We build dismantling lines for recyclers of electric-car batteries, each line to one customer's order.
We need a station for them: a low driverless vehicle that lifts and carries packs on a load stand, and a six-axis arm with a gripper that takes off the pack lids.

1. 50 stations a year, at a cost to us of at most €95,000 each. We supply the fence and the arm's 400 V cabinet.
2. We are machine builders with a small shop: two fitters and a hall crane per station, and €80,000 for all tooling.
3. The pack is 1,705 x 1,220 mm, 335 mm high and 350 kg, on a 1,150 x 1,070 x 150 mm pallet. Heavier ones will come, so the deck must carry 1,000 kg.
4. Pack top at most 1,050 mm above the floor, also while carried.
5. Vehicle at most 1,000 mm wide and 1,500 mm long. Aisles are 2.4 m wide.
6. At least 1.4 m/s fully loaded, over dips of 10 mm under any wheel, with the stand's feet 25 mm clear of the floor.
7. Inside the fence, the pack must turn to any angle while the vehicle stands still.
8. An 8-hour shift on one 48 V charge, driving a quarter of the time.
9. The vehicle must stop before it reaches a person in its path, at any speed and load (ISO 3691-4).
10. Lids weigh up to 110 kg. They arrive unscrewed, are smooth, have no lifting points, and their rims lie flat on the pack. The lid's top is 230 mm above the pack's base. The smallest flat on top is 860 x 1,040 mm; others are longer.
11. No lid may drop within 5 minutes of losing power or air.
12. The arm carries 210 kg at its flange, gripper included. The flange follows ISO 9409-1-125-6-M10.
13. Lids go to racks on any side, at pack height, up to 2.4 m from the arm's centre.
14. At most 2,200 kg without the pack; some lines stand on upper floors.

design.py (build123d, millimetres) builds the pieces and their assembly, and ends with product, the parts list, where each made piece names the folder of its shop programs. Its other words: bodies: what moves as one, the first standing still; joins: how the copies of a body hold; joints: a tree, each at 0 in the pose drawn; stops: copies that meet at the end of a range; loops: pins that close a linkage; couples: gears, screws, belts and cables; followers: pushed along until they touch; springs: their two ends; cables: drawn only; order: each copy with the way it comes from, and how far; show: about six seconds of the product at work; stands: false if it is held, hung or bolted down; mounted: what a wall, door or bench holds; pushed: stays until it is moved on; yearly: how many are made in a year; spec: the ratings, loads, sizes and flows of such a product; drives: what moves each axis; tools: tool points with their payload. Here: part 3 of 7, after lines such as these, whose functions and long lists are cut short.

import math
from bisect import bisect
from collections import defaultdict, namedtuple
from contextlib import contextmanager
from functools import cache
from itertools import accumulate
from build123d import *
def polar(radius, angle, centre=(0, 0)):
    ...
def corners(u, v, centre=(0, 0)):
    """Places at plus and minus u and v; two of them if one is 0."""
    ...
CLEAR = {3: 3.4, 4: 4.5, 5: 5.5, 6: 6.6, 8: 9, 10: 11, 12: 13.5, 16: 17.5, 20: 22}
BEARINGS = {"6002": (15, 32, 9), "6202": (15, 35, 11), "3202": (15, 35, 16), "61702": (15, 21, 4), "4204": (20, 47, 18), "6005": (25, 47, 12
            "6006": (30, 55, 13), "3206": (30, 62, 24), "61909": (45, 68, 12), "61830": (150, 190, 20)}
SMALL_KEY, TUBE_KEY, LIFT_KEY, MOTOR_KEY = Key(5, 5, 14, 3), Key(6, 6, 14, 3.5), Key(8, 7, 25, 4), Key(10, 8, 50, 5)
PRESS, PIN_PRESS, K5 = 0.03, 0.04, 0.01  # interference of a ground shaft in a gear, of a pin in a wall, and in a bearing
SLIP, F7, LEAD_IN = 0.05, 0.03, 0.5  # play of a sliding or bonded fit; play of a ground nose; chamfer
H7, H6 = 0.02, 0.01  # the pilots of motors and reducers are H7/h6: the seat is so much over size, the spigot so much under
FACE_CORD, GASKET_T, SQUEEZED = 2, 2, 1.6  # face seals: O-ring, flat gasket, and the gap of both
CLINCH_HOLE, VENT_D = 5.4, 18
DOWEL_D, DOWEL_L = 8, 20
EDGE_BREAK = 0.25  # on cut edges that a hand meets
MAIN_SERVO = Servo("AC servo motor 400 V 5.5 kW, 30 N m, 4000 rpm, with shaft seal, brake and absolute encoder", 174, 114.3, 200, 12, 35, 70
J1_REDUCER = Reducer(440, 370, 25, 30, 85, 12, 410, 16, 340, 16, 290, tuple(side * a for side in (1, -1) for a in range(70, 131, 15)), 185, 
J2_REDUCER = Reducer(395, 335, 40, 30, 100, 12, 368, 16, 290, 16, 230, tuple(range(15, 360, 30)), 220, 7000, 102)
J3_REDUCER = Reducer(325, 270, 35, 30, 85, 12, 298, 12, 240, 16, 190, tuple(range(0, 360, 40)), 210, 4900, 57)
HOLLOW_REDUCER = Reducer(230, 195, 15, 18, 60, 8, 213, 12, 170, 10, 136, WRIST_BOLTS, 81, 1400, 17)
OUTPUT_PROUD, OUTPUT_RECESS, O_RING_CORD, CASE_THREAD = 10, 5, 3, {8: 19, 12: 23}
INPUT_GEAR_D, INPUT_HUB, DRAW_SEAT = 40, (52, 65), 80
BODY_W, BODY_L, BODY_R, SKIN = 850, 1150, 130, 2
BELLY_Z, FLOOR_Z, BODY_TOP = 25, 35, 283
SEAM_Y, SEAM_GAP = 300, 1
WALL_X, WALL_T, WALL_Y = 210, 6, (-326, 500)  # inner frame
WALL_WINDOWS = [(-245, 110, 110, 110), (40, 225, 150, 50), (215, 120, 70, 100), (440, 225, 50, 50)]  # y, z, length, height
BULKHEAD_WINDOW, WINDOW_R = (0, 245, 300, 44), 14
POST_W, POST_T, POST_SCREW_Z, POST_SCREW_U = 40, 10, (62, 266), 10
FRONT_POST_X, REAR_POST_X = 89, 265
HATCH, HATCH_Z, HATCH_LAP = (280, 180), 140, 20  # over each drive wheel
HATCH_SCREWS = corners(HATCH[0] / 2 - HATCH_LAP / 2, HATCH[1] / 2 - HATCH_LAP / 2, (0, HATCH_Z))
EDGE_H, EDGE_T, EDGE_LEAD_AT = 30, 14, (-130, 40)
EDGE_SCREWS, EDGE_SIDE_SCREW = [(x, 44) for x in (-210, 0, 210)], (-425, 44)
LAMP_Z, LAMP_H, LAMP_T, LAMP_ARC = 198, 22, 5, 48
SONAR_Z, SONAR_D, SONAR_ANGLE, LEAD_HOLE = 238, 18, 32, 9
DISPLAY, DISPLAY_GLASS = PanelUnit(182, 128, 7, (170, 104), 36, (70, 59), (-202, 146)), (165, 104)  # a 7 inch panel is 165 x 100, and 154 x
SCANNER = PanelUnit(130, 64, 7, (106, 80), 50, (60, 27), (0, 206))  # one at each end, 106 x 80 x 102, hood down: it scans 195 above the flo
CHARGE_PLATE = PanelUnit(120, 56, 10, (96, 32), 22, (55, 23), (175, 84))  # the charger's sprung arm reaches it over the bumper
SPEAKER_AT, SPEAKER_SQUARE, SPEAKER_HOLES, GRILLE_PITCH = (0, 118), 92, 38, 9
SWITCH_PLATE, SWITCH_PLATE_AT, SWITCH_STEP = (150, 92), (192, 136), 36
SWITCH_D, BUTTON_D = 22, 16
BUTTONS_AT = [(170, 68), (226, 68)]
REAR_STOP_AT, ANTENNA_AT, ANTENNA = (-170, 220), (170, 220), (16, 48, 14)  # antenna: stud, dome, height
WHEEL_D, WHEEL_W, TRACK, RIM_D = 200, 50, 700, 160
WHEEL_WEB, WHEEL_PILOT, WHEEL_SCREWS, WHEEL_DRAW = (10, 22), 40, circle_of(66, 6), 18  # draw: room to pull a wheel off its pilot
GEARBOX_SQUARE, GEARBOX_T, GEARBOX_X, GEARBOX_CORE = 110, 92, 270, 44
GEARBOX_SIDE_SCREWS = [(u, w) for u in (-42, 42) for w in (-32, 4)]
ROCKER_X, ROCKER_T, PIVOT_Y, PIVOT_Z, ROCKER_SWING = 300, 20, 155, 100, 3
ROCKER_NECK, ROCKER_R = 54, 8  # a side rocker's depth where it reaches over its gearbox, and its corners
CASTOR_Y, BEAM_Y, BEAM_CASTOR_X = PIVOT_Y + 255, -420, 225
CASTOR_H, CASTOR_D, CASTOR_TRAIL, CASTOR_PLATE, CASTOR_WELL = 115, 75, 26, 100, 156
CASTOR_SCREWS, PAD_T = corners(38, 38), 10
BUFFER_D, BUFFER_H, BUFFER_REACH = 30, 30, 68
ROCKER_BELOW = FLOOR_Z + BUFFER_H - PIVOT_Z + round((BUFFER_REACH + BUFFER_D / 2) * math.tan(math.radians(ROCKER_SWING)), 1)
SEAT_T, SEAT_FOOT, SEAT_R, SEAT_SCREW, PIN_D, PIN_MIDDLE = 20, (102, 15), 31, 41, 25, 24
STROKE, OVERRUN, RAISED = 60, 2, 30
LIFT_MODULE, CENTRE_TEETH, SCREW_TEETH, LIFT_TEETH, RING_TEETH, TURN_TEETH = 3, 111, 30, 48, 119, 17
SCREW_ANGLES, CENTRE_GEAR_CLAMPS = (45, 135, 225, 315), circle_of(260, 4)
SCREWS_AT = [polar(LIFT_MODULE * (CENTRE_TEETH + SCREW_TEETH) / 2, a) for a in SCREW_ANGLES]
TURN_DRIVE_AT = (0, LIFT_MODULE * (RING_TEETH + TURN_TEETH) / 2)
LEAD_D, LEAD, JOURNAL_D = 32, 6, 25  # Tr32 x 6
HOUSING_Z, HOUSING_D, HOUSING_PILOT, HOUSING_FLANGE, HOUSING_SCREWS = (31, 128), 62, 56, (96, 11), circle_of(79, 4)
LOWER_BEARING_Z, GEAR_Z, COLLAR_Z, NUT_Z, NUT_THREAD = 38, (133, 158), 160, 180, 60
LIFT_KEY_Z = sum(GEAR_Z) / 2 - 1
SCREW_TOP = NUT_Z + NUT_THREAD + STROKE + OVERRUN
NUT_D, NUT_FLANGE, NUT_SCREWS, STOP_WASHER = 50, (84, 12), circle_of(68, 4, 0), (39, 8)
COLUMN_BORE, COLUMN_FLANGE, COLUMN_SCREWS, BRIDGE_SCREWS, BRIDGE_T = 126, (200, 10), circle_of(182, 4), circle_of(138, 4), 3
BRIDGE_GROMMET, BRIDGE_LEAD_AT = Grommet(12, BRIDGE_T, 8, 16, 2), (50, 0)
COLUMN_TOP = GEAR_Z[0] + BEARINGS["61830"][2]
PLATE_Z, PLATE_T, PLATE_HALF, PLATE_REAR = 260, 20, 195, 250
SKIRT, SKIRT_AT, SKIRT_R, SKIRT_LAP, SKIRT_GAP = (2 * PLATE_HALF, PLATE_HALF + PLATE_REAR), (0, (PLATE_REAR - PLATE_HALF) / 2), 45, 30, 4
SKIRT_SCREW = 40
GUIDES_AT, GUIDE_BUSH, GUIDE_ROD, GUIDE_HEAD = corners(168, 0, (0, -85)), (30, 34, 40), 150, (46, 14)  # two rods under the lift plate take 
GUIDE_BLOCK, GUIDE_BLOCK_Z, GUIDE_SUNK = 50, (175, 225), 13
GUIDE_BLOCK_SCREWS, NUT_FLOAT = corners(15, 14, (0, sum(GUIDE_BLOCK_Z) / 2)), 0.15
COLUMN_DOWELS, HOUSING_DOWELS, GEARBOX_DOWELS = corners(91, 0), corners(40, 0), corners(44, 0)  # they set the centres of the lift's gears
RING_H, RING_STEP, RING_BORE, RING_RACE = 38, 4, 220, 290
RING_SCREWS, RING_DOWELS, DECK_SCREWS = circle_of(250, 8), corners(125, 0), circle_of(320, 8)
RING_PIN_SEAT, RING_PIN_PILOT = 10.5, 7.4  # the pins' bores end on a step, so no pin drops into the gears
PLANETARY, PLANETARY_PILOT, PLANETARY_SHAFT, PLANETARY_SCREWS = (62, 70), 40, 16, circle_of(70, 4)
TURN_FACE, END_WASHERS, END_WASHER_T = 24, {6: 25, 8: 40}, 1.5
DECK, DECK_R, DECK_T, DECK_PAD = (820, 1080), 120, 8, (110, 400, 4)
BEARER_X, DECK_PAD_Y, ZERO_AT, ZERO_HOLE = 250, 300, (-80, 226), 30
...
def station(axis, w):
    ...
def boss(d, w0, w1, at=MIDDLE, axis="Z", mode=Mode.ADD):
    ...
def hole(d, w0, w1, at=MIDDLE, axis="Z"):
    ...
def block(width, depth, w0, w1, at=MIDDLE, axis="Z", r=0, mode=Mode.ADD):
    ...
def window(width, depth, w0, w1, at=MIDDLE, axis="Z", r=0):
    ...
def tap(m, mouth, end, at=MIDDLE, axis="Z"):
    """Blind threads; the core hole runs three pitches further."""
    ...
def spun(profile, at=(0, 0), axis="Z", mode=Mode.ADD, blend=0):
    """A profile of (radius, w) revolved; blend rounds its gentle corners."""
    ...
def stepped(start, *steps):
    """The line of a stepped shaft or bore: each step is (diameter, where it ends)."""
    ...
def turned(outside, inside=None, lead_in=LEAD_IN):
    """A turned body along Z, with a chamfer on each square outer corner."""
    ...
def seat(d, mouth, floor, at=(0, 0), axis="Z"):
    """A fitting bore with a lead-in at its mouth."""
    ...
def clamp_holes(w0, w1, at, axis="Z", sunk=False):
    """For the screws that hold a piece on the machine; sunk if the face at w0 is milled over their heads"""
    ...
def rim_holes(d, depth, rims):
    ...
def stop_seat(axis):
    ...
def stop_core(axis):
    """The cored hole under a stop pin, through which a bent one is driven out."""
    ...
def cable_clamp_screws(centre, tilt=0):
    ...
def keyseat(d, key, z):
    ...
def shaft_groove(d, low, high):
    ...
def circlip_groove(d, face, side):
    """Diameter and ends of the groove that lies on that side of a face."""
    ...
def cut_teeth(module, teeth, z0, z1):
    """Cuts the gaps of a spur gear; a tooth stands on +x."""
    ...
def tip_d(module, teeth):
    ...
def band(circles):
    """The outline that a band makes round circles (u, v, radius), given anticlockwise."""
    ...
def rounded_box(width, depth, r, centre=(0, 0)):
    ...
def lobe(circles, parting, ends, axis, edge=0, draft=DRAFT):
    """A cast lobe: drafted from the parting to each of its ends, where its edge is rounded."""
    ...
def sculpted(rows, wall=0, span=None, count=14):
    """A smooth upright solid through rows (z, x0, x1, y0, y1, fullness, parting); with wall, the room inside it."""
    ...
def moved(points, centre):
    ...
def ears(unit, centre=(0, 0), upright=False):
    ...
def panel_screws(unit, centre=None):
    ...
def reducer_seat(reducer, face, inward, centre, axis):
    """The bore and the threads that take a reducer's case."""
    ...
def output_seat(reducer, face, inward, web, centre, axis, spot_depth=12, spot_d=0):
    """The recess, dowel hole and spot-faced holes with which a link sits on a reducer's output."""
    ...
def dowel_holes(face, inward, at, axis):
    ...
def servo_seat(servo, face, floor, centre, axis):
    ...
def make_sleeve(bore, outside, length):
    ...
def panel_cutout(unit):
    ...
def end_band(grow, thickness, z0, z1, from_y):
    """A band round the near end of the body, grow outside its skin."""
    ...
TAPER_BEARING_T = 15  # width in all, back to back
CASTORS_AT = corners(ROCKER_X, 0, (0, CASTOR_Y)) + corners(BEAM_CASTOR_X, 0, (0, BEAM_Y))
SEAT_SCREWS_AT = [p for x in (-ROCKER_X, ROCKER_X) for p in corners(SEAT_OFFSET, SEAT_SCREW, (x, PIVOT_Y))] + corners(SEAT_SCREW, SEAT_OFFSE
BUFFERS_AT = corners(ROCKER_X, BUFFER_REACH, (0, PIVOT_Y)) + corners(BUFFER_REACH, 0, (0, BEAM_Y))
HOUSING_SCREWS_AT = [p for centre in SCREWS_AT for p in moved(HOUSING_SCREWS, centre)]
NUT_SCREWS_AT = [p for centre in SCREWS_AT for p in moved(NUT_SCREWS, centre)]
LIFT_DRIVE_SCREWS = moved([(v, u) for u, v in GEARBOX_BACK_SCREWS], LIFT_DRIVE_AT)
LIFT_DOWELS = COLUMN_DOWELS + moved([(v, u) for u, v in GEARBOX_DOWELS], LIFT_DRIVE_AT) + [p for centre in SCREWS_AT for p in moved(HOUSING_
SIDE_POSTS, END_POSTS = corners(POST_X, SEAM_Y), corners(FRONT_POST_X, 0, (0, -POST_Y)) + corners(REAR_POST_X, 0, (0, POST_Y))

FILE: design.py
def make_belly_plate():
    through = (BELLY_Z, FLOOR_Z)
    with BuildPart() as plate:
        block(BODY_W - 2 * SKIN - 1, BODY_L - 2 * SKIN - 1, *through, r=BODY_R - SKIN)
        window(GEARBOX_T + 20, GEARBOX_SQUARE + 16, *through, corners(GEARBOX_X + 6, 0), r=6)
        window(WHEEL_W + 10 + WHEEL_DRAW, 176, *through, corners((TRACK + WHEEL_DRAW) / 2, 0), r=6)
        hole(CASTOR_WELL, *through, CASTORS_AT)
        hole(COLUMN_BORE, *through)
        hole(HOUSING_PILOT + 0.4, *through, SCREWS_AT)
        hole(8, *through, SEAT_SCREWS_AT + BUFFERS_AT + HOUSING_SCREWS_AT + COLUMN_SCREWS)
        hole(CLEAR[8], *through, LIFT_DRIVE_SCREWS)
        hole(DOWEL_D, *through, LIFT_DOWELS)
        hole(6, *through, ears(BATTERY, BATTERY_AT))
        hole(4, *through, ears(CHARGE_MODULE, CHARGE_MODULE_AT))
    return plate.part


@cache
def make_frame_wall():
    """x is the vehicle's y, y its height."""
    with BuildPart() as wall:
        block(WALL_Y[1] - WALL_Y[0], BODY_TOP - FLOOR_Z, 0, WALL_T, [(sum(WALL_Y) / 2, (BODY_TOP + FLOOR_Z) / 2)])
        for y, z, length, height in WALL_WINDOWS:
            window(length, height, 0, WALL_T, [(y, z)], r=WINDOW_R)
        hole(4, 0, WALL_T, [p for at in DRIVES_AT for p in ears(SERVO_DRIVE, at)] + [p for at in LIMITS_AT for p in ears(PROXIMITY, at)])
        hole(CLEAR[8], 0, WALL_T, moved(GUIDE_BLOCK_SCREWS, (GUIDES_AT[0][1], 0)))
    return wall.part


@cache
def make_bulkhead():
    with BuildPart() as wall:
        block(2 * WALL_X, BODY_TOP - FLOOR_Z, 0, WALL_T, [(0, (BODY_TOP + FLOOR_Z) / 2)])
        window(*BULKHEAD_WINDOW[2:], 0, WALL_T, [BULKHEAD_WINDOW[:2]], r=WINDOW_R)
        hole(6, 0, WALL_T, TRAY_SCREWS)
        hole(5, 0, WALL_T, FEED_CLIPS + LOOP_CLIPS)
    return wall.part


@cache
def make_post():
    with BuildPart() as post:
        block(POST_W, POST_T, FLOOR_Z, BODY_TOP)
        hole(5, -POST_T / 2, POST_T / 2, [(u, z) for u in (-POST_SCREW_U, POST_SCREW_U) for z in POST_SCREW_Z], "Y")
        tap(5, BODY_TOP, BODY_TOP - 10)
    return post.part


def make_harness_rail():
    """x is the vehicle's y, y its height."""
    height, thickness = HARNESS_RAIL
    with BuildPart() as rail:
        block(HARNESS_Y[1] - HARNESS_Y[0], height, 0, thickness, [(sum(HARNESS_Y) / 2, HARNESS_Z)], r=8)
        hole(5, 0, thickness, HARNESS_CLIPS[1] + HARNESS_CLIPS[-1])
    return rail.part


# ================================================================ vehicle: running gear
PAD_TOP = {"gearbox": GEARBOX_SQUARE / 2 + PAD_T, "castor": CASTOR_H + PAD_T - PIVOT_Z}  # above the pivots
ROCKER_FOOT = BUFFER_REACH + BUFFER_D / 2 + 3


def beam(outline, r=6):
    """A rocker with its pivot at the origin."""
    with BuildPart() as rocker:
        with BuildSketch() as sketch:
            Polygon(*outline, align=None)
            fillet(sketch.vertices(), r)
        extrude(amount=ROCKER_T)
        hole(PIN_D, 0, ROCKER_T)
    return rocker.part


@cache
def make_side_rocker():
    wheel, castor, high, low = -PIVOT_Y, CASTOR_Y - PIVOT_Y, PAD_TOP["gearbox"], PAD_TOP["castor"]
    return beam([(-ROCKER_FOOT - 5, ROCKER_BELOW), (ROCKER_FOOT + 5, ROCKER_BELOW), (castor - 70, low), (castor + 24, low), (castor + 24, low + 26), (castor - 70, low + 34),
                 (40, 42), (-50, high + ROCKER_NECK), (wheel + 50, high + ROCKER_NECK), (wheel - 50, high + 24), (wheel - 50, high), (-ROCKER_FOOT - 5, high)], ROCKER_R)


def make_end_beam():
    low = PAD_TOP["castor"]
    half = [(ROCKER_FOOT + 5, ROCKER_BELOW), (BEAM_CASTOR_X - 70, low), (BEAM_CASTOR_X + 24, low), (BEAM_CASTOR_X + 24, low + 24), (BEAM_CASTOR_X - 90, low + 30)]
    return beam(half + [(-u, v) for u, v in half[::-1]])


@cache
def make_castor_pad():
    with BuildPart() as pad:
        block(CASTOR_PLATE + 4, CASTOR_PLATE + 4, 0, PAD_T, r=10)
        hole(8, 0, PAD_T, CASTOR_SCREWS)
    return pad.part


@cache
def make_gearbox_pad():
    with BuildPart() as pad:
        block(GEARBOX_T + 2, GEARBOX_SQUARE + 2, 0, PAD_T, [(1, 0)], r=6)
        hole(CLEAR[8], 0, PAD_T, [(w, u) for u, w in GEARBOX_SIDE_SCREWS])
    return pad.part


@cache
def make_pivot_seat():
    """The pivot is the z axis; z = 0 faces the rocker."""
    floor = FLOOR_Z - PIVOT_Z
    with BuildPart() as block_:
        with BuildSketch() as outline:
            Circle(SEAT_R)
            Rectangle(2 * SEAT_R, -floor, align=(Align.CENTER, Align.MAX))
            with Locations((0, floor + SEAT_FOOT[1] / 2)):
                Rectangle(*SEAT_FOOT)
            fillet([v for v in outline.vertices() if abs(abs(v.X) - SEAT_R) < 0.1 and v.Y < -1], 3)
        extrude(amount=SEAT_T)
        seat(BEARINGS["4204"][1], 0, BEARINGS["4204"][2])
        hole(40, 0, SEAT_T)
        hole(CLEAR[8], floor, floor + SEAT_FOOT[1], corners(SEAT_SCREW, 0, (0, SEAT_T / 2)), "Y")
    return block_.part


@cache
def make_pivot_pin():
    bore, _, width = BEARINGS["4204"]
    with BuildPart() as pin:
        turned(stepped(-PIN_MIDDLE / 2 - width, (bore + K5, -PIN_MIDDLE / 2), (PIN_D + PIN_PRESS, PIN_MIDDLE / 2), (bore + K5, PIN_MIDDLE / 2 + width)))
    return pin.part


@cache
def make_wheel_hub():
    with BuildPart() as hub:
        turned(stepped(0, (RIM_D - SLIP, WHEEL_W)), stepped(0, (RIM_D - 20, WHEEL_WEB[0]), (WHEEL_PILOT, WHEEL_WEB[1]), (RIM_D - 20, WHEEL_W)), 1)
        hole(CLEAR[8], *WHEEL_WEB, WHEEL_SCREWS)
    return hub.part


# ================================================================ vehicle: lift and turntable
@cache
def make_screw_housing():
    outside = BEARINGS["6005"][1]
    with BuildPart() as housing:
        turned(stepped(HOUSING_Z[0], (HOUSING_PILOT, FLOOR_Z), (HOUSING_FLANGE[0], FLOOR_Z + HOUSING_FLANGE[1]), (HOUSING_D, HOUSING_Z[1])),
               stepped(HOUSING_Z[0], (outside, LOWER_BEARING_Z + BEARINGS["6005"][2]), (41, HOUSING_Z[1] - TAPER_BEARING_T), (outside, HOUSING_Z[1])))
        hole(CLEAR[8], FLOOR_Z, FLOOR_Z + HOUSING_FLANGE[1], HOUSING_SCREWS)
        hole(DOWEL_D, FLOOR_Z, FLOOR_Z + HOUSING_FLANGE[1], HOUSING_DOWELS)
    return housing.part


CIRCLIP_GROOVE = circlip_groove(JOURNAL_D, LOWER_BEARING_Z, -1)
THREAD_RELIEF = (24.5, NUT_Z - OVERRUN, NUT_Z - OVERRUN + 12)


@cache
def make_lift_screw():
    with BuildPart() as screw:
        turned(stepped(HOUSING_Z[0] + 2, (JOURNAL_D + K5, COLLAR_Z), (44, NUT_Z - OVERRUN), (LEAD_D, SCREW_TOP)))
        shaft_groove(*CIRCLIP_GROOVE)
        shaft_groove(*THREAD_RELIEF)
        keyseat(JOURNAL_D, LIFT_KEY, LIFT_KEY_Z)
        tap(8, SCREW_TOP, SCREW_TOP - 14)
    return screw.part


@cache
def make_lift_nut():
    with BuildPart() as nut:
        turned(stepped(NUT_Z, (NUT_D, PLATE_Z - NUT_FLANGE[1]), (NUT_FLANGE[0], PLATE_Z), (NUT_D - NUT_FLOAT, PLATE_Z + 12)), stepped(NUT_Z, (LEAD_D, NUT_Z + NUT_THREAD), (STOP_WASHER[0] + 2, PLATE_Z + 12)))
        hole(6, PLATE_Z - NUT_FLANGE[1], PLATE_Z, NUT_SCREWS)
    return nut.part


@cache
def make_stop_washer():
    with BuildPart() as washer:
        boss(STOP_WASHER[0], 0, STOP_WASHER[1])
        hole(8.4, 0, STOP_WASHER[1])
    return washer.part


@cache
def make_screw_gear():
    return spur_gear(LIFT_MODULE, SCREW_TEETH, (GEAR_Z[0], COLLAR_Z), JOURNAL_D, LIFT_KEY, (38, HOUSING_Z[1] + 1, COLLAR_Z))


@cache
def make_shim():
    with BuildPart() as shim:
        boss(31.5, 0, 1)
        hole(JOURNAL_D + 0.2, 0, 1)
    return shim.part


def make_lift_pinion():
    return spur_gear(LIFT_MODULE, LIFT_TEETH, GEAR_Z, JOURNAL_D, LIFT_KEY)


def make_centre_gear():
    outside = BEARINGS["61830"][1]
    with BuildPart() as gear:
        boss(tip_d(LIFT_MODULE, CENTRE_TEETH), *GEAR_Z)
        seat(outside + H7, GEAR_Z[0], COLUMN_TOP)
        hole(outside - 10, *GEAR_Z)
        clamp_holes(*GEAR_Z, CENTRE_GEAR_CLAMPS)
        cut_teeth(LIFT_MODULE, CENTRE_TEETH, *GEAR_Z)
    return gear.part


def make_camera_column():
    with BuildPart() as column:
        turned(stepped(FLOOR_Z, (COLUMN_FLANGE[0], FLOOR_Z + COLUMN_FLANGE[1]), (160, GEAR_Z[0]), (BEARINGS["61830"][0] - F7, COLUMN_TOP)), stepped(FLOOR_Z, (COLUMN_BORE, COLUMN_TOP)))
        hole(CLEAR[8], FLOOR_Z, FLOOR_Z + COLUMN_FLANGE[1], COLUMN_SCREWS)
        hole(DOWEL_D, FLOOR_Z, FLOOR_Z + COLUMN_FLANGE[1], COLUMN_DOWELS)
        tap(5, COLUMN_TOP, COLUMN_TOP - 10, BRIDGE_SCREWS)
    return column.part


def make_camera_bridge():
    with BuildPart() as bridge:
        boss(160, 0, BRIDGE_T)
        hole(BRIDGE_GROMMET.hole, 0, BRIDGE_T, [BRIDGE_LEAD_AT])
        hole(CLEAR[5], 0, BRIDGE_T, BRIDGE_SCREWS)
        hole(CLINCH_HOLE, 0, BRIDGE_T, ears(CAMERA) + ears(CAMERA, upright=True))
    return bridge.part

def make_lift_plate():
    with BuildPart() as plate:
        with BuildSketch():
            reach = PLATE_HALF - SCREWS_AT[0][0]
            add(band([(*SCREWS_AT[0], reach), (95, PLATE_REAR - 30, 30), (-95, PLATE_REAR - 30, 30), *((*at, reach) for at in SCREWS_AT[1:])]))
        extrude(amount=PLATE_T)
        hole(RING_BORE - 10, 0, PLATE_T)
        for at in SCREWS_AT:
            seat(NUT_D, 0, PLATE_T, at)
        seat(PLANETARY_PILOT, 0, PLATE_T, TURN_DRIVE_AT)
        hole(CLEAR[6], 0, PLATE_T, NUT_SCREWS_AT + moved(PLANETARY_SCREWS, TURN_DRIVE_AT))
        hole(11, PLATE_T - 7, PLATE_T, moved(PLANETARY_SCREWS, TURN_DRIVE_AT))
        hole(CLEAR[12], 0, PLATE_T, GUIDES_AT)
        hole(20, PLATE_T - GUIDE_SUNK, PLATE_T, GUIDES_AT)
        hole(8, 0, PLATE_T, RING_SCREWS)
        hole(DOWEL_D, PLATE_T - RING_PIN_SEAT, PLATE_T, RING_DOWELS)
        hole(RING_PIN_PILOT, 0, PLATE_T, RING_DOWELS)
        hole(4, 0, PLATE_T, ears(PROXIMITY, ZERO_AT))
        for axis, middle, edges in (("X", SKIRT_AT[1], (-PLATE_HALF, PLATE_HALF)), ("Y", 0, (-PLATE_HALF, PLATE_REAR))):
            for edge in edges:
                tap(4, edge, edge - math.copysign(10, edge), corners(SKIRT_SCREW, 0, (middle, PLATE_T / 2)), axis)
    return plate.part


@cache
def make_guide_block():
    """The rod is the z axis; +y is toward the frame's wall."""
    back = WALL_X - GUIDES_AT[1][0]
    with BuildPart() as guide:
        block(GUIDE_BLOCK, back + GUIDE_BLOCK / 2, *GUIDE_BLOCK_Z, [(0, back / 2 - GUIDE_BLOCK / 4)])
        seat(GUIDE_BUSH[1], GUIDE_BLOCK_Z[1], GUIDE_BLOCK_Z[1] - GUIDE_BUSH[2])
        hole(GUIDE_BUSH[0] + 1, *GUIDE_BLOCK_Z)
        tap(8, back, back - 16, GUIDE_BLOCK_SCREWS, "Y")
    return guide.part


@cache
def make_guide_rod():
    with BuildPart() as rod:
        turned(stepped(-GUIDE_ROD, (GUIDE_BUSH[0], -GUIDE_HEAD[1]), (GUIDE_HEAD[0], 0)), lead_in=1)
        tap(12, 0, -25)
    return rod.part


SKIRT_SCREWS = corners(SKIRT_SCREW, 0, (0, PLATE_T / 2))


@cache
def make_lift_skirt():
    """One half of the guard that rides on the lift plate and keeps fingers from the gears."""
    width, depth = SKIRT
    span = (-SKIRT_LAP, PLATE_T + SKIRT_LAP)
    with BuildPart() as skirt:
        block(width + 2 * SKIN, depth + 2 * SKIN, *span, r=SKIRT_R + SKIN)
        window(width, depth, *span, r=SKIRT_R)
        window(2 * width, 2 * depth, *span, [(0, depth - SEAM_GAP / 2)])
        hole(CLEAR[4], -depth, 0, SKIRT_SCREWS, "Y")
        hole(CLEAR[4], -width, width, SKIRT_SCREWS[:1], "X")
    return skirt.part


def make_turntable_pinion():
    return spur_gear(LIFT_MODULE, TURN_TEETH, (0, TURN_FACE), PLANETARY_SHAFT, SMALL_KEY)


def make_deck():
    with BuildPart() as deck:
        block(*DECK, 0, DECK_T, r=DECK_R)
        hole(DECK_HOLE, 0, DECK_T)
        hole(4, 0, DECK_T, DECK_WINDOW_SCREWS)
        hole(ZERO_HOLE, 0, DECK_T, [ZERO_AT])  # the zero sensor's flag; a plastic plug keeps fingers out
        hole(CLEAR[8], 0, DECK_T, DECK_SCREWS + corners(BEARER_X, 0))
    return deck.part


def make_deck_window():
    with BuildPart() as pane:
        boss(DECK_WINDOW[0], 0, DECK_WINDOW[1])
        hole(CLEAR[5], 0, DECK_WINDOW[1], DECK_WINDOW_SCREWS)
    return pane.part


@cache
def make_deck_pad():
    with BuildPart() as pad:
        block(*DECK_PAD[:2], 0, DECK_PAD[2], r=20)
    return pad.part


@cache
def make_locating_pin():
    with BuildPart() as pin:
        turned([(12, 0), (12, 10), (2, 24)])
        tap(8, 0, 12)
    return pin.part


# ================================================================ vehicle: covers and tray
def on_corner(side, angle, z):
    """A plane on the skin of a near corner, angle degrees round from the end face."""
    way = polar(1, side * angle - 90)
    return Plane((*polar(BODY_R, side * angle - 90, (side * (BODY_W / 2 - BODY_R), BODY_R - BODY_L / 2)), z), z_dir=(*way, 0))


END_FACE = (-BODY_L / 2, SKIN - BODY_L / 2)


def end_screws(post_x):
    return [(side * (post_x - POST_SCREW_U), z) for side in (-1, 1) for z in POST_SCREW_Z]


def end_shell(shell, post_x, panel_units):
    """What both end shells share; each is drawn at the near end."""
    end_band(0, SKIN, BELLY_Z, BODY_TOP, SEAM_Y + SEAM_GAP / 2)
    chamfer(shell.edges().filter_by(Plane.XY) + shell.edges().filter_by(Axis.Z).group_by(Axis.Y)[-1], EDGE_BREAK)
    hole(CLEAR[5], *END_FACE, end_screws(post_x), "Y")
    hole(8, *END_FACE, [EDGE_LEAD_AT], "Y")
    hole(CLEAR[6], *END_FACE, EDGE_SCREWS, "Y")
    hole(CLEAR[6], -BODY_W, BODY_W, [EDGE_SIDE_SCREW, *((-SEAM_Y - POST_SCREW_U, z) for z in POST_SCREW_Z)], "X")
    for unit in panel_units:
        window(*panel_cutout(unit), *END_FACE, [unit.at], "Y", r=2)
        hole(CLEAR[4], *END_FACE, panel_screws(unit), "Y")
    for d, angle, z in ((LEAD_HOLE, 45, LAMP_Z), (SONAR_D + 0.5, SONAR_ANGLE, SONAR_Z)):
        with Locations(on_corner(-1, angle, z), on_corner(1, angle, z)):
            Cylinder(d / 2, 5 * SKIN, mode=Mode.SUBTRACT)


def make_near_shell():
    grille = [(GRILLE_PITCH * a, GRILLE_PITCH * b) for a in range(-3, 4) for b in range(-3, 4) if abs(a * b) < 9]
    with BuildPart() as shell:
        end_shell(shell, FRONT_POST_X, (DISPLAY, SCANNER))
        hole(CLEAR[4], *END_FACE, moved(grille + corners(SPEAKER_HOLES, SPEAKER_HOLES), SPEAKER_AT), "Y")
        hole(SWITCH_D + 0.3, *END_FACE, corners(SWITCH_STEP, 0, SWITCH_PLATE_AT), "Y")  # IEC 60947-5-1, 22 mm
        hole(BUTTON_D + 0.3, *END_FACE, BUTTONS_AT, "Y")
    return shell.part


def make_far_shell():
    with BuildPart() as shell:
        end_shell(shell, REAR_POST_X, (CHARGE_PLATE, SCANNER))
        hole(ANTENNA[0] + 0.3, *END_FACE, [ANTENNA_AT], "Y")
        hole(SWITCH_D + 0.3, *END_FACE, [REAR_STOP_AT], "Y")
    return shell.part


SIDE_SCREWS = [(side * (SEAM_Y - POST_SCREW_U), z) for side in (-1, 1) for z in POST_SCREW_Z]


@cache
def make_side_panel():
    with BuildPart() as panel:
        block(2 * SEAM_Y - SEAM_GAP, BODY_TOP - BELLY_Z, 0, SKIN, [(0, (BODY_TOP + BELLY_Z) / 2)], r=1)
        window(HATCH[0] - 2 * HATCH_LAP, HATCH[1] - 2 * HATCH_LAP, 0, SKIN, [(0, HATCH_Z)], r=10)
        hole(CLEAR[5], 0, SKIN, SIDE_SCREWS)
        hole(CLINCH_HOLE, 0, SKIN, HATCH_SCREWS)
    return panel.part


@cache
def make_hatch():
    with BuildPart() as hatch:
        block(*HATCH, 0, SKIN, [(0, HATCH_Z)], r=6)
        window(70, 5, 0, SKIN, [(u, HATCH_Z + v) for u in (-80, 0, 80) for v in (30, 42, 54)], r=2)  # air for the servo drives
        hole(CLEAR[4], 0, SKIN, HATCH_SCREWS)
    return hatch.part


def make_top_cover():
    with BuildPart() as cover:
        block(BODY_W, BODY_L, 0, SKIN, r=BODY_R)
        window(*(size + 2 * (SKIN + SKIRT_GAP) for size in SKIRT), 0, SKIN, [SKIRT_AT], r=SKIRT_R + SKIN + SKIRT_GAP)
        hole(CLEAR[5], 0, SKIN, SIDE_POSTS + END_POSTS)
    return cover.part


def make_switch_plate():
    with BuildPart() as plate:
        block(*SWITCH_PLATE, 0, SKIN, r=6)
        hole(SWITCH_D + 0.3, 0, SKIN, corners(SWITCH_STEP, 0))
    return plate.part


TRAY_NUTS = [p for unit, at in TRAY_UNITS.values() for p in ears(unit, at)]


def make_tray():
    back = WALL_Y[0]
    with BuildPart() as tray:
        with BuildSketch(station("X", -TRAY_W / 2)) as section:
            Polygon((back - TRAY_DEEP, TRAY_Z), (back, TRAY_Z), (back, TRAY_Z + TRAY_LIP), (back - TRAY_T, TRAY_Z + TRAY_LIP), (back - TRAY_T, TRAY_Z + TRAY_T), (back - TRAY_DEEP, TRAY_Z + TRAY_T), align=None)
            fillet(section.vertices().sort_by_distance((back - TRAY_T, TRAY_Z + TRAY_T))[0], TRAY_T + 1)
            fillet(section.vertices().sort_by_distance((back, TRAY_Z))[0], 2 * TRAY_T + 1)
        extrude(amount=TRAY_W)
        hole(CLEAR[6], back - TRAY_T, back, TRAY_SCREWS, "Y")
        hole(CLINCH_HOLE, TRAY_Z, TRAY_Z + TRAY_T, TRAY_NUTS)
        hole(3, TRAY_Z, TRAY_Z + TRAY_T, moved(BOARD_HOLES, BOARD_AT))
    return tray.part


def make_interface_board():
    with BuildPart() as board:
        block(*BOARD, 0, BOARD_T)
        hole(3.2, 0, BOARD_T, BOARD_HOLES)
    return board.part


# ================================================================ stand
LEG_X, LEG_Y, BEAM_Z = (STAND_W - TUBE) / 2, (STAND_L - TUBE) / 2, STAND_H - TUBE / 2
UPRIGHT_X, FLAT_X = STAND_W / 2 - PROFILE[0] / 2, STAND_W / 2 - PROFILE[0] - PROFILE[1] / 2 - 20
FLAT_Z = STAND_H + PROFILE_PAD_H + PROFILE[1] - PROFILE[0]
PAD_X, PAD_Y, PROFILE_POST_X = UPRIGHT_X + PROFILE_GRID / 2, LEG_Y - 2 * TUBE, FLAT_X - PROFILE_GRID / 2


def square_tube(w0, w1, axis):
    block(TUBE, TUBE, w0, w1, axis=axis, r=TUBE_R)
    window(TUBE - 2 * TUBE_WALL, TUBE - 2 * TUBE_WALL, w0, w1, axis=axis, r=TUBE_R - TUBE_WALL)


def profile_screw_holes(at):
    """The screw's head passes the lower wall and bears on the upper one."""
    hole(CLEAR[8], 0, TUBE / 2, at)
    hole(HEAD_WAY, -TUBE / 2, 0, at)


@cache
def make_leg():
    with BuildPart() as leg:
        square_tube(FOOT_T, STAND_H - FOOT_T, "Z")
    return leg.part


@cache
def make_leg_cap():
    with BuildPart() as cap:
        block(TUBE, TUBE, 0, FOOT_T, r=TUBE_R)
        hole(10, 0, FOOT_T)  # vents the leg
    return cap.part


@cache
def make_long_beam():
    with BuildPart() as tube:
        square_tube(TUBE / 2 - LEG_X, LEG_X - TUBE / 2, "X")
        profile_screw_holes(corners(PROFILE_POST_X, 0))
    return tube.part


@cache
def make_side_beam():
    with BuildPart() as tube:
        square_tube(TUBE / 2 - LEG_Y, LEG_Y - TUBE / 2, "Y")
        profile_screw_holes(corners(0, PAD_Y, (PAD_X - LEG_X, 0)))
    return tube.part


@cache
def make_bearer():
    with BuildPart() as tube:
        square_tube(TUBE / 2 - LEG_Y, LEG_Y - TUBE / 2, "Y")
        hole(25, -TUBE / 2, TUBE_WALL - TUBE / 2)
    return tube.part


@cache
def make_stand_gusset():
    return gusset(GUSSET, GUSSET, 8, GUSSET_T)


@cache
def make_pallet_guide():
    width, height, thickness = GUIDE
    with BuildPart() as guide:
        with BuildSketch():
            Polygon((-width / 2, 0), (width / 2, 0), (width / 2, height - 16), (width / 2 - 12, height), (12 - width / 2, height), (-width / 2, height - 16), align=None)
        extrude(amount=thickness)
    return guide.part


@cache
def make_guide_profile():
    narrow, wide = PROFILE
    mouth, lip, width, depth = PROFILE_SLOT
    half_slot = [(mouth / 2, 1), (mouth / 2, -lip), (width / 2, -lip), (width / 2, -lip - 3), (mouth / 2 + 2, -depth - 1)]
    slots = [Location((side * narrow / 2, PROFILE_GRID * (k - 1.5)), -90 * side) for side in (1, -1) for k in range(4)]
    slots += [Location((PROFILE_GRID * (k - 0.5), side * wide / 2), 90 - 90 * side) for side in (1, -1) for k in range(2)]
    with BuildPart() as profile:
        with BuildSketch(station("Z", -STAND_L / 2)):
            RectangleRounded(narrow, wide, 4)
            with Locations(*slots):
                Polygon(*[(-u, v) for u, v in half_slot], *half_slot[::-1], align=None, mode=Mode.SUBTRACT)
            with Locations(*corners(0, PROFILE_GRID)):
                RectangleRounded(42, 42, 3, rotation=45, mode=Mode.SUBTRACT)
            with Locations(*corners(15, 0)):
                RectangleRounded(20, 20, 3, rotation=45, mode=Mode.SUBTRACT)
            with Locations(*corners(32.5, 0), *corners(33.5, PROFILE_GRID), *corners(0, wide / 2 - 6.5)):
                RectangleRounded(7, 7, 2, mode=Mode.SUBTRACT)
        extrude(amount=STAND_L)
        chamfer(profile.edges().filter_by(Plane.XY), EDGE_BREAK)
    return profile.part


@cache
def make_profile_pad():
    with BuildPart() as pad:
        turned(stepped(0, (36, PROFILE_PAD_H)), stepped(0, (CLEAR[8], PROFILE_PAD_H)))
    return pad.part


@cache
def make_profile_post():
    height = FLAT_Z - STAND_H
    with BuildPart() as post:
        turned([(45, 0), (45, 20), (28, 48), (28, height)], stepped(0, (12, height)))
    return post.part


# ================================================================ arm: riser and castings
def make_riser_floor_plate():
    with BuildPart() as plate:
        block(RISER_FLOOR[0], RISER_FLOOR[0], 0, RISER_FLOOR[1], r=40)
        hole(300, 0, RISER_FLOOR[1])
        chamfer(plate.edges().filter_by(Plane.XY), EDGE_BREAK)
        hole(CLEAR[20], 0, RISER_FLOOR[1], ANCHORS)
    return plate.part


def make_riser_top_plate():
    with BuildPart() as plate:
        block(RISER_TOP[0], RISER_TOP[0], 0, RISER_TOP[1], r=40)
        hole(300, 0, RISER_TOP[1])
        chamfer(plate.edges().filter_by(Plane.XY), EDGE_BREAK)
        hole(20, 0, RISER_TOP[1], BASE_BOLTS)
    return plate.part


def make_riser_wall():
    with BuildPart() as wall:
        block(RISER_BOX - RISER_WALL, RISER_H - RISER_FLOOR[1] - RISER_TOP[1], 0, RISER_WALL)
        chamfer(wall.edges().filter_by(Axis.Y), EDGE_BREAK)
    return wall.part


def gusset(width, height, land, thickness):
    with BuildPart() as plate:
        with BuildSketch():
            Polygon((0, land), (land, 0), (width, 0), (width, land), (land, height), (0, height), align=None)
        extrude(amount=thickness)
        chamfer(plate.edges().filter_by(Plane.XY), EDGE_BREAK)
    return plate.part


def make_riser_rib():
    return gusset(*RISER_RIB, 20, RISER_WALL)


@cache
def base_form():
    with BuildPart() as form:
        lobe(rounded_box(BASE_FOOT[0], BASE_FOOT[0], 90), 0, [BASE_FOOT[1]], "Z", 8)
        spun(BASE_DRUM, blend=10)
        lobe(rounded_box(200, SOCKET_BOX[0], 16, (SOCKET_FACE + 90, 0)), 0, [SOCKET_BOX[1]], "Z", 6, 1.5)
        lobe(rounded_box(STOP_PLATE[0] + 11, STOP_PLATE[1] + 2 * STOP_SHOULDER[0] + 14, 14, STOP_AT), 0, [STOP_PAD_Z + STOP_SHOULDER[1]], "Z", 0, 1.5)
    return form.part


@cache
def base_room():
    with BuildPart() as room:
        spun(BASE_ROOM, blend=10)
        block(*SOCKET_WINDOW, SOCKET_FACE - 50, -150, [(0, SOCKET_Z)], "X", r=20)
        block(SOCKET_BOX[0] - 44, SOCKET_BOX[1] - 46, SOCKET_FACE + 20, -150, [(0, SOCKET_BOX[1] / 2 + 2)], "X", r=20)
    return room.part


def make_base():
    with BuildPart() as base:
        add(base_form())
        add(base_room(), mode=Mode.SUBTRACT)
        window(400, 400, SOCKET_FACE - 20, SOCKET_FACE, [(0, SOCKET_Z)], "X")
        reducer_seat(J1_REDUCER, BASE_H, -1, (0, 0), "Z")
        hole(CLEAR[20], 0, BASE_SEAT, BASE_BOLTS)
        hole(36, BASE_SEAT, BASE_FOOT[1], BASE_BOLTS)
        clamp_holes(0, BASE_FOOT[1], BASE_CLAMPS, sunk=True)
        tap(5, SOCKET_FACE, SOCKET_FACE + 10, SOCKET_PLATE_SCREWS, "X")
        tap(8, SOCKET_FACE, SOCKET_FACE + 13, [(-EARTH_AT[0], EARTH_AT[1])], "X")
        seat(J1_SEAL[1], GREASE_FLOOR[1], GREASE_FLOOR[1] - J1_SEAL[2])
        window(STOP_PLATE[0] + 2, STOP_PLATE[1] + STOP_PLAY, STOP_PAD_Z, BASE_H, [STOP_AT])
        tap(12, STOP_PAD_Z, STOP_PAD_Z - 21, moved(STOP_SCREWS, STOP_AT))
        rim_holes(*ZERO_PIN, ZERO_HOLES["Base"])
    return base.part


def dog_slot(width, top):
    with BuildSketch() as slot:
        SlotCenterToCenter(2 * DOG_TRAVEL - 0.5, width + 0.5, rotation=90)
    extrude(slot.sketch, top, mode=Mode.SUBTRACT)


def make_stop_plate():
    width, length, thickness = STOP_PLATE
    with BuildPart() as plate:
        block(width, length, 0, thickness, r=8)
        dog_slot(DOG_D, thickness)
        dog_slot(DOG_FOOT[0] + 1, DOG_FOOT[1] + 0.3)
        hole(CLEAR[12], 0, thickness, STOP_SCREWS)
        hole(20, thickness - STOP_PLATE_SUNK, thickness, STOP_SCREWS)
    return plate.part


def make_stop_dog():
    with BuildPart() as dog:
        turned(stepped(0, DOG_FOOT, (DOG_D, DOG_H)), lead_in=1)
    return dog.part


def buffer_end(axis):
    return STOP_PINS[axis].proud - STOP_PINS[axis].buffer[2]


def stop_pin_grooves(axis):
    """For a circlip on each side of the buffer."""
    size, end = STOP_PINS[axis], buffer_end(axis)
    return [] if axis == "J1" else [circlip_groove(size.neck, end - size.buffer[1], -1), circlip_groove(size.neck, end, 1)]


def stop_pin(axis):
    size = STOP_PINS[axis]
    with BuildPart() as pin:
        turned(stepped(-size.grip, (size.d + PIN_PRESS, 0)) + [(size.neck / 2 + NECK_CONE / 2, 0)] + stepped(NECK_CONE, (size.neck, size.proud)), lead_in=0.75)
        for groove in stop_pin_grooves(axis):
            shaft_groove(*groove)
    return pin.part


def make_stop_buffer(axis):
    return make_sleeve(STOP_PINS[axis].neck + 2 * SLIP if axis == "J1" else BUFFER_BUSH, *STOP_PINS[axis].buffer[:2])


def make_buffer_bush():
    return make_sleeve(STOP_PINS["J2"].neck + 0.2, BUFFER_BUSH, STOP_PINS["J2"].buffer[1])


def make_j1_stop_pin():
    return stop_pin("J1")


def make_j2_stop_pin():
    return stop_pin("J2")


def make_j3_stop_pin():
    return stop_pin("J3")


def make_cable_shelf():
    length, width, thickness = CABLE_SHELF
    with BuildPart() as shelf:
        block(length, width, 0, thickness, [(SOCKET_FACE + length / 2, 0)])
        hole(8, 0, thickness, cable_clamp_screws((BASE_CLAMP_X, 0), 90))
    return shelf.part


def make_guard_tube():
    """It turns with the turret, and keeps the bundle off iron and steel. Its collar is shut in between the turret and the centre tube."""
    (bore, outside, collar), (low, high) = GUARD_TUBE, GUARD_TUBE_Z
    with BuildPart() as tube:
        turned(stepped(low, (outside, CENTRE_FACE - GUARD_COLLAR), (collar, CENTRE_FACE), (outside + 2 * PIN_PRESS, high)), [(bore / 2 + 3, low), *stepped(low + 4, (bore, high - 4)), (bore / 2 + 3, high)])
    return tube.part


def make_centre_tube():
    """The inner wall of J1's grease room: it is screwed under the turret, and its hardened end runs in the base's seal."""
    _, liner, collar = GUARD_TUBE
    low, under = GREASE_FLOOR[0], CENTRE_FACE - CENTRE_FLANGE[1]
    with BuildPart() as tube:
        turned([(J1_SEAL[0] / 2 - SEAL_RAMP[0], low), *stepped(low + SEAL_RAMP[1], (J1_SEAL[0], under), (CENTRE_PILOT, CENTRE_FACE))],
               stepped(low, (liner + 0.5, CENTRE_FACE - GUARD_COLLAR), (collar + 0.5, CENTRE_FACE - SQUEEZED), (collar + 2.5 * FACE_CORD, CENTRE_FACE)))
        hole(CLEAR[5], under, CENTRE_FACE, CENTRE_SCREWS)
        hole(10, under, CENTRE_FACE - CENTRE_SEAT, CENTRE_SCREWS)
    return tube.part


def make_socket_plate():
    with BuildPart() as plate:
        block(*SOCKET_PLATE[:2], 0, SOCKET_PLATE[2], [(0, SOCKET_Z)], r=8)
        hole(CLEAR[5], 0, SOCKET_PLATE[2], SOCKET_PLATE_SCREWS)
        hole(SOCKET_HOLE, 0, SOCKET_PLATE[2], SOCKETS_AT)
        hole(4, 0, SOCKET_PLATE[2], [p for at in SOCKETS_AT for p in ears(ARM_SOCKET, at, upright=True)])
    return plate.part


@cache
def turret_form():
    under = J1_FACE - OUTPUT_RECESS
    with BuildPart() as form:
        spun([(0, under), (TURRET_R, under), (TURRET_R, TURRET_TOP - 18), (TURRET_R - 12, TURRET_TOP - 6), (150, TURRET_TOP - 2), (0, TURRET_TOP + 6)], blend=5)
        spun([(0, J1_FACE), (126, J1_FACE), (120, J1_MOTOR_Z), (0, J1_MOTOR_Z)], J1_MOTOR_AT)
        add(sculpted(TURRET_NECK, count=10))
        spun(PORT_FLAT, TURRET_PORT, "Y", Mode.SUBTRACT)
        spun(J2_BARREL, SHOULDER, "Y", blend=14)
        lobe(TURRET_TAIL, 0, [-TAIL_HALF, TAIL_HALF], "Y", 10)
        lobe(TURRET_HEEL, 0, [-HEEL_HALF, HEEL_HALF], "Y", 8)
        lobe(TAIL_FOOT, 0, [-TAIL_FOOT_HALF, TAIL_FOOT_HALF], "Y", 20)
        spun([(0, 20), (66, 20), (42, BALANCER_Y - EYE_W / 2 - 0.5), (0, BALANCER_Y - EYE_W / 2 - 0.5)], BALANCER_AT, "Y")
        lobe(rounded_box(*STOP_LUG[:2], 24, (STOP_PINS["J1"].at[0] - 20, under + 40)), 0, [-STOP_LUG[2], STOP_LUG[2]], "Y", 14)
        window(4 * TURRET_R, 2 * TURRET_R, under - 40, under)
        lobe([(*STOP_PINS["J2"].at, 54), (SHOULDER[0] + 70, SHOULDER[1] - 70, 100)], 0, [STOP_BOSS_BACK["J2"], STOP_PINS["J2"].face], "Y", 6)
        lobe([(*cable_clamp_screws(TURRET_CLAMP_AT)[1], 24), (SHOULDER[0] - 100, TURRET_CLAMP_AT[1] - 40, 64)], 0, [-CABLE_EAR, CABLE_EAR], "Y", 3)
    return form.part


@cache
def turret_rooms():
    with BuildPart() as grease_room:
        spun(J2_ROOM, SHOULDER, "Y", blend=10)
        add(sculpted(TURRET_HOLLOW, count=8))
    with BuildPart() as cable_way:
        boss(CABLE_BORE - 20, J1_FACE - 30, J1_MOTOR_Z + 30)
    with BuildPart() as pin_way:
        boss(BALANCER_CORE, -TAIL_HALF - 28, BALANCER_Y, [BALANCER_AT], "Y")
    with BuildPart() as tail_room:
        lobe(TAIL_HOLLOW, 0, [TAIL_WALL - TAIL_HALF, TAIL_HALF - TAIL_WALL], "Y", 8)
        spun([(0, J1_FACE - 30), (60, J1_FACE - 30), (60, 335), (44, 352), (0, 352)], TAIL_MOUTH, blend=6)
    with BuildPart() as lug_room:
        boss(J1_STOP_CORE[0], J1_FACE - 30, STOP_PINS["J1"].face + J1_STOP_CORE[1], [STOP_PINS["J1"].at])
    return grease_room.part, cable_way.part, pin_way.part, tail_room.part, lug_room.part, stop_core("J2")


def make_turret():
    boss_face = BALANCER_Y - EYE_W / 2 - 0.5
    with BuildPart() as turret:
        add(turret_form())
        add(turret_rooms(), mode=Mode.SUBTRACT)
        output_seat(J1_REDUCER, J1_FACE, 1, TURRET_SEAT - J1_FACE, (0, 0), "Z", J1_MOTOR_Z - TURRET_SEAT)
        servo_seat(MAIN_SERVO, J1_MOTOR_Z, J1_MOTOR_Z - 10, J1_MOTOR_AT, "Z")
        hole(INPUT_HUB[0] + 6, J1_FACE, J1_MOTOR_Z, [J1_MOTOR_AT])
        hole(J2_REDUCER.od + 19, J2_FACE, J2_FACE + 60, [SHOULDER], "Y")
        reducer_seat(J2_REDUCER, J2_FACE, -1, SHOULDER, "Y")
        servo_seat(MAIN_SERVO, J2_MOTOR_Y, J2_MOTOR_Y + 10, SHOULDER, "Y")
        seat(BALANCER_PIN, boss_face, boss_face - PIN_GRIP, BALANCER_AT, "Y")
        clamp_holes(J1_FACE - OUTPUT_RECESS, TURRET_TOP, TURRET_CLAMPS["Z"], sunk=True)
        clamp_holes(-TURRET_R, TURRET_R, TURRET_CLAMPS["Y"][:1], "Y")
        hole(10, -TURRET_R, TURRET_R, [TURRET_PORT], "Y")
        hole(10, J1_FACE, J1_MOTOR_Z, J1_PORTS)
        rim_holes(10, 46, [J2_VENT])
        seat(CENTRE_FLANGE[0], J1_FACE, CENTRE_FACE)
        seat(GUARD_TUBE[1], CENTRE_FACE, J1_MOTOR_Z)
        tap(5, CENTRE_FACE, CENTRE_FACE + 12, CENTRE_SCREWS)
        stop_seat("J1")
        stop_seat("J2")
        hole(8, -CABLE_EAR, CABLE_EAR, cable_clamp_screws(TURRET_CLAMP_AT), "Y")
        rim_holes(*ZERO_PIN, ZERO_HOLES["Turret"])
    return turret.part


def arm_hubs():
    """Centre, radius, outer face and reducer face of both ends of the lower arm."""
    return [((0, 0), *LOWER_HUB, J2_OUT), ((0, LOWER_ARM), *UPPER_HUB, J3_OUT)]

@cache
def lower_arm_form():
    lean = math.tan(math.radians(DRAFT))
    with BuildPart() as form:
        add(sculpted(LOWER_ARM_ROWS))
        for centre, radius, outer, face in arm_hubs():
            inner = face - OUTPUT_RECESS
            rim = radius - lean * (outer - ARM_PARTING)
            spun([(0, inner), (radius - 3 * lean * (ARM_PARTING - inner), inner), (radius - 0.5, ARM_PARTING - 22), (radius, ARM_PARTING), (rim, outer - 7), (rim - 7, outer), (0, outer)], centre, "Y")
        lobe([(-BALANCER_CRANK, 0, 44), (-110, 0, 90)], ARM_PARTING, [BALANCER_Y + EYE_W / 2 + 3, BALANCER_Y + EYE_W / 2 + 0.5 + PIN_GRIP], "Y", 8)
        spun([(0, BALANCER_Y + EYE_W / 2 + 0.5), (32, BALANCER_Y + EYE_W / 2 + 0.5), (34, ARM_PARTING), (0, ARM_PARTING)], (-BALANCER_CRANK, 0), "Y")
        for angle in J2_LUGS:
            lobe([(*polar(reach, angle), radius) for reach, radius in J2_LUG], ARM_PARTING, [J2_OUT, ARM_PARTING + 10], "Y", 4)
        below, d, face = J3_LUG
        spun([(0, face), (d / 2 - 3, face), (d / 2 - 1, face + 2), (d / 2 + 2, ARM_PARTING), (0, ARM_PARTING)], (0, LOWER_ARM - below), "Y")
        spun([(0, 20), (24, 26), (OUTLET_D / 2, 50), (OUTLET_D / 2, OUTLET_X), (0, OUTLET_X)], OUTLET_AT, "X")
    return form.part


@cache
def lower_arm_rooms():
    with BuildPart() as hollow:
        add(sculpted(LOWER_ARM_ROWS, ARM_WALL, ARM_HOLLOW))
        for centre, radius, _, _ in arm_hubs():
            hole(2 * radius - 8, 0, 2 * ARM_PARTING, [centre], "Y")
        for at in ARM_WINDOWS:
            spun([(0, 90), (ARM_WINDOW_D / 2 - 3, 90), (ARM_WINDOW_D / 2 + 3, ARM_PARTING), (0, ARM_PARTING)], at, "Y")
        hole(J3_LUG[1] + 36, 0, ARM_PARTING + 5, [(0, LOWER_ARM - J3_LUG[0] + 8)], "Y")
        neck = OUTLET_X - OUTLET_GROMMET.panel
        spun([(0, 30), (20, 36), *stepped(56, (OUTLET_D - 14, neck), (OUTLET_GROMMET.hole, OUTLET_X + 20)), (0, OUTLET_X + 20)], OUTLET_AT, "X")
    rooms = [hollow.part]
    for centre, radius, outer, face in arm_hubs():
        floor = face + ARM_WEB + 2
        with BuildPart() as bolt_well:
            spun([(0, floor), (radius - 42, floor), (radius - 30, floor + 12), (radius - 22, outer + 40), (0, outer + 40)], centre, "Y", blend=6)
        rooms.append(bolt_well.part)
    return rooms


def make_lower_arm():
    lug_face = BALANCER_Y + EYE_W / 2 + 0.5
    with BuildPart() as arm:
        add(lower_arm_form())
        add(lower_arm_rooms(), mode=Mode.SUBTRACT)
        output_seat(J2_REDUCER, J2_OUT, 1, ARM_WEB, (0, 0), "Y")
        output_seat(J3_REDUCER, J3_OUT, 1, ARM_WEB, (0, LOWER_ARM), "Y")
        seat(BALANCER_PIN, lug_face, lug_face + PIN_GRIP, (-BALANCER_CRANK, 0), "Y")
        hole(10, ARM_PARTING, UPPER_HUB[1], ARM_WINDOWS, "Y")  # hold the casting on the machine, and are plugged
        hole(10, J2_OUT, UPPER_HUB[1], [centre for centre, *_ in arm_hubs()], "Y")  # grease inlets of J2 and J3
        rim_holes(*ZERO_PIN, ZERO_HOLES["Lower arm"])
        window(100, 20, ARM_PARTING - 30, ARM_PARTING + 12, [(GATE_X, -GATE_FLAT - 10)], "Y")
    return arm.part


@cache
def elbow_form():
    with BuildPart() as form:
        spun(ELBOW_SHELL, FOREARM_AXIS[0], "X", blend=12)
        spun(J3_BARREL, axis="Y")
        lobe(ELBOW_WEB[::-1], 0, [-8, 74], "Y", 5)
        lobe(rounded_box(182, 182, 16), 0, [J3_MOTOR_Y], "Y")
        lobe([*((*at, 41) for at in corners(0, 12, STOP_PINS["J3"].at)), (90, 0, 72)], 0, [STOP_BOSS_BACK["J3"], STOP_PINS["J3"].face], "Y", 2, 1.2)
        lobe([(*cable_clamp_screws(ELBOW_CLAMP_AT, ELBOW_CLAMP_TILT)[1], 22), (-90, -135, 52)], 0, [-CABLE_EAR + 2, CABLE_EAR], "Y", 3)
        spun(J3_POCKET, axis="Y", mode=Mode.SUBTRACT, blend=6)
    return form.part


@cache
def elbow_room():
    with BuildPart() as room:
        spun(ELBOW_ROOM, FOREARM_AXIS[0], "X", blend=8)
    return room.part


def make_elbow():
    centre = FOREARM_AXIS[0]
    with BuildPart() as elbow:
        add(elbow_form())
        add([elbow_room(), stop_core("J3")], mode=Mode.SUBTRACT)
        reducer_seat(J3_REDUCER, J3_FACE, -1, (0, 0), "Y")
        servo_seat(MAIN_SERVO, J3_MOTOR_Y, J3_POCKET[0][1], (0, 0), "Y")
        seat(FOREARM_SPIGOT, ELBOW_NOSE, ELBOW_NOSE - 8, centre, "X")
        tap(12, ELBOW_NOSE, ELBOW_NOSE - 19, moved(FOREARM_SCREWS, centre), "X")
        seat(BEARINGS["61909"][1], ELBOW_ROOM[4][1], GEARCASE_BEARING_X, centre, "X")
        hole(62, GEARCASE_BEARING_X, -90, FOREARM_AXIS, "X")
        tap(10, GEARCASE_X, GEARCASE_X + 18, [(-u, ELBOW_RISE + v) for u, v in MOTOR_PLATE_SCREWS], "X")
        hole(10, -20, J3_FACE, GREASE_PORTS, "Y")
        dowel_holes(GEARCASE_X, 1, [(-u, ELBOW_RISE + v) for u, v in MOTOR_PLATE_DOWELS], "X")
        hole(10, ELBOW_ROOM[4][1], -90, ELBOW_CLAMPS, "X")  # hold the casting on the machine, and are plugged
        rim_holes(10, 22, GEARCASE_PORTS)
        stop_seat("J3")
        hole(STOP_PINS["J3"].d + 6, STOP_PINS["J3"].face, J3_FACE, [STOP_PINS["J3"].at], "Y")
        hole(8, -CABLE_EAR, CABLE_EAR, cable_clamp_screws(ELBOW_CLAMP_AT, ELBOW_CLAMP_TILT), "Y")
        rim_holes(*ZERO_PIN, ZERO_HOLES["Elbow"])
    return elbow.part


def forearm_pads():
    return ears(RETURN_UNIT, (RETURN_X, 0)), corners(0, 18, (SADDLE_X, 0))


@cache
def forearm_form():
    with BuildPart() as form:
        spun(FOREARM_SHELL, axis="X", blend=40)
        for at in forearm_pads()[0]:
            spun([(0, 60), (24, 60), (17, FOREARM_PAD_Z), (0, FOREARM_PAD_Z)], at)
        lobe(rounded_box(36, 68, 12, (SADDLE_X, 0)), 50, [FOREARM_PAD_Z], "Z")
    return form.part


@cache
def forearm_room():
    with BuildPart() as room:
        spun(FOREARM_ROOM, axis="X", blend=12)
    return room.part


def make_forearm():
    rear, flange = FOREARM_SHELL[0][1], ELBOW_NOSE + FOREARM_FLANGE
    spigot = (FOREARM_SPIGOT - F7) / 2
    with BuildPart() as forearm:
        add(forearm_form())
        add(forearm_room(), mode=Mode.SUBTRACT)
        spun([(spigot - LEAD_IN, rear), (150, rear), (150, ELBOW_NOSE), (spigot, ELBOW_NOSE), (spigot, rear + LEAD_IN)], axis="X", mode=Mode.SUBTRACT)
        hole(CLEAR[12], ELBOW_NOSE, flange, FOREARM_SCREWS, "X")
        spun([(109, flange), (150, flange), (150, flange + 10), (109, flange + 10)], axis="X", mode=Mode.SUBTRACT)
        reducer_seat(HOLLOW_REDUCER, J4_FACE, -1, (0, 0), "X")
        for at, depth in zip(forearm_pads(), (15, 17)):
            tap(8, FOREARM_PAD_Z, FOREARM_PAD_Z - depth, at)
        seat(J4_SEAL[1], SEAL_WALL[1], SEAL_WALL[1] - J4_SEAL[2], axis="X")
        hole(10, -120, 120, [(J4_PORT_X, 0)], "Y")
        rim_holes(*ZERO_PIN, ZERO_HOLES["Forearm"])
    return forearm.part


@cache
def wrist_housing_form():
    rear = J4_OUT - OUTPUT_RECESS

    def ear(*sections):
        loft([station("Y", y) * band([(0, 0, nose), (CROSS_X, 0, tail)]) for y, nose, tail in sections], ruled=True)
    with BuildPart() as form:
        ear((-15, ROOT_R - 8, ROOT_R - 9), (J5_FACE, EAR_NOSE, EAR_TAIL))
        with BuildSketch():
            Polygon((J4_OUT, 0), (J4_OUT, J5_FACE), (EAR_HAUNCH[0], J5_FACE), (ROOT_FRONT, EAR_HAUNCH[1]), (ROOT_FRONT, 0), align=None)
        extrude(amount=EAR_NOSE, both=True, mode=Mode.INTERSECT)
        hole(CAP_D + 4, ROOT_FRONT, 0, axis="X")
        ear((J5_FACE, EAR_NOSE, EAR_TAIL), (EAR_FACE + 14, EAR_NOSE, EAR_TAIL), (EAR_FACE, EAR_NOSE - 12, EAR_COVER_R + 1))
        spun([(0, rear), (ROOT_R - 2, rear), (ROOT_R + 2, rear + 40), (ROOT_R + 2, ROOT_FRONT - 40), (CAP_D / 2 + 1, ROOT_FRONT), (0, ROOT_FRONT)], axis="X", blend=30)
    return form.part


@cache
def wrist_housing_room():
    with BuildPart() as room:
        boss(WRIST_ROOM_D, J4_OUT + WRIST_WEB + PLATE_SEAT[1], ROOT_FRONT + 50, axis="X")
        boss(ROOT_BORE, J4_OUT - 60, J4_OUT + WRIST_WEB + PLATE_SEAT[1], axis="X")
    return room.part


def make_wrist_housing():
    cross = (CROSS_X, 0)
    with BuildPart() as housing:
        add(wrist_housing_form())
        add(wrist_housing_room(), mode=Mode.SUBTRACT)
        with BuildSketch(station("Y", EAR_FLOOR)):
            with Locations((-EAR_STEP, 0)):
                SlotCenterToCenter(2 * EAR_STEP, EAR_POCKET)
        extrude(amount=EAR_FLOOR - EAR_FACE, mode=Mode.SUBTRACT)
        output_seat(HOLLOW_REDUCER, J4_OUT, 1, WRIST_WEB, (0, 0), "X")
        hole(PLATE_SEAT[0], J4_OUT + WRIST_WEB, J4_OUT + WRIST_WEB + PLATE_SEAT[1], axis="X")
        reducer_seat(HOLLOW_REDUCER, J5_FACE, -1, (0, 0), "Y")
        seat(BEARINGS["3206"][1], EAR_FLOOR, -CROSS_BEARING[0], cross, "Y")
        hole(CROSS_CLIP[0], -CROSS_BEARING[1] - CROSS_CLIP[1], -CROSS_BEARING[1], [cross], "Y")
        hole(54, EAR_FLOOR, -70, [cross], "Y")
        hole(IDLER_ROOT, EAR_FLOOR, J5_FACE, [(-EAR_STEP, 0)], "Y")
        tap(8, EAR_FACE, EAR_FACE + 17, EAR_SCREWS, "Y")
        dowel_holes(EAR_FACE, 1, EAR_DOWELS, "Y")
        rim_holes(*ZERO_PIN, ZERO_HOLES["Wrist housing"])
        tap(5, ROOT_FRONT, ROOT_FRONT - 12, CAP_SCREWS, "X")
    return housing.part
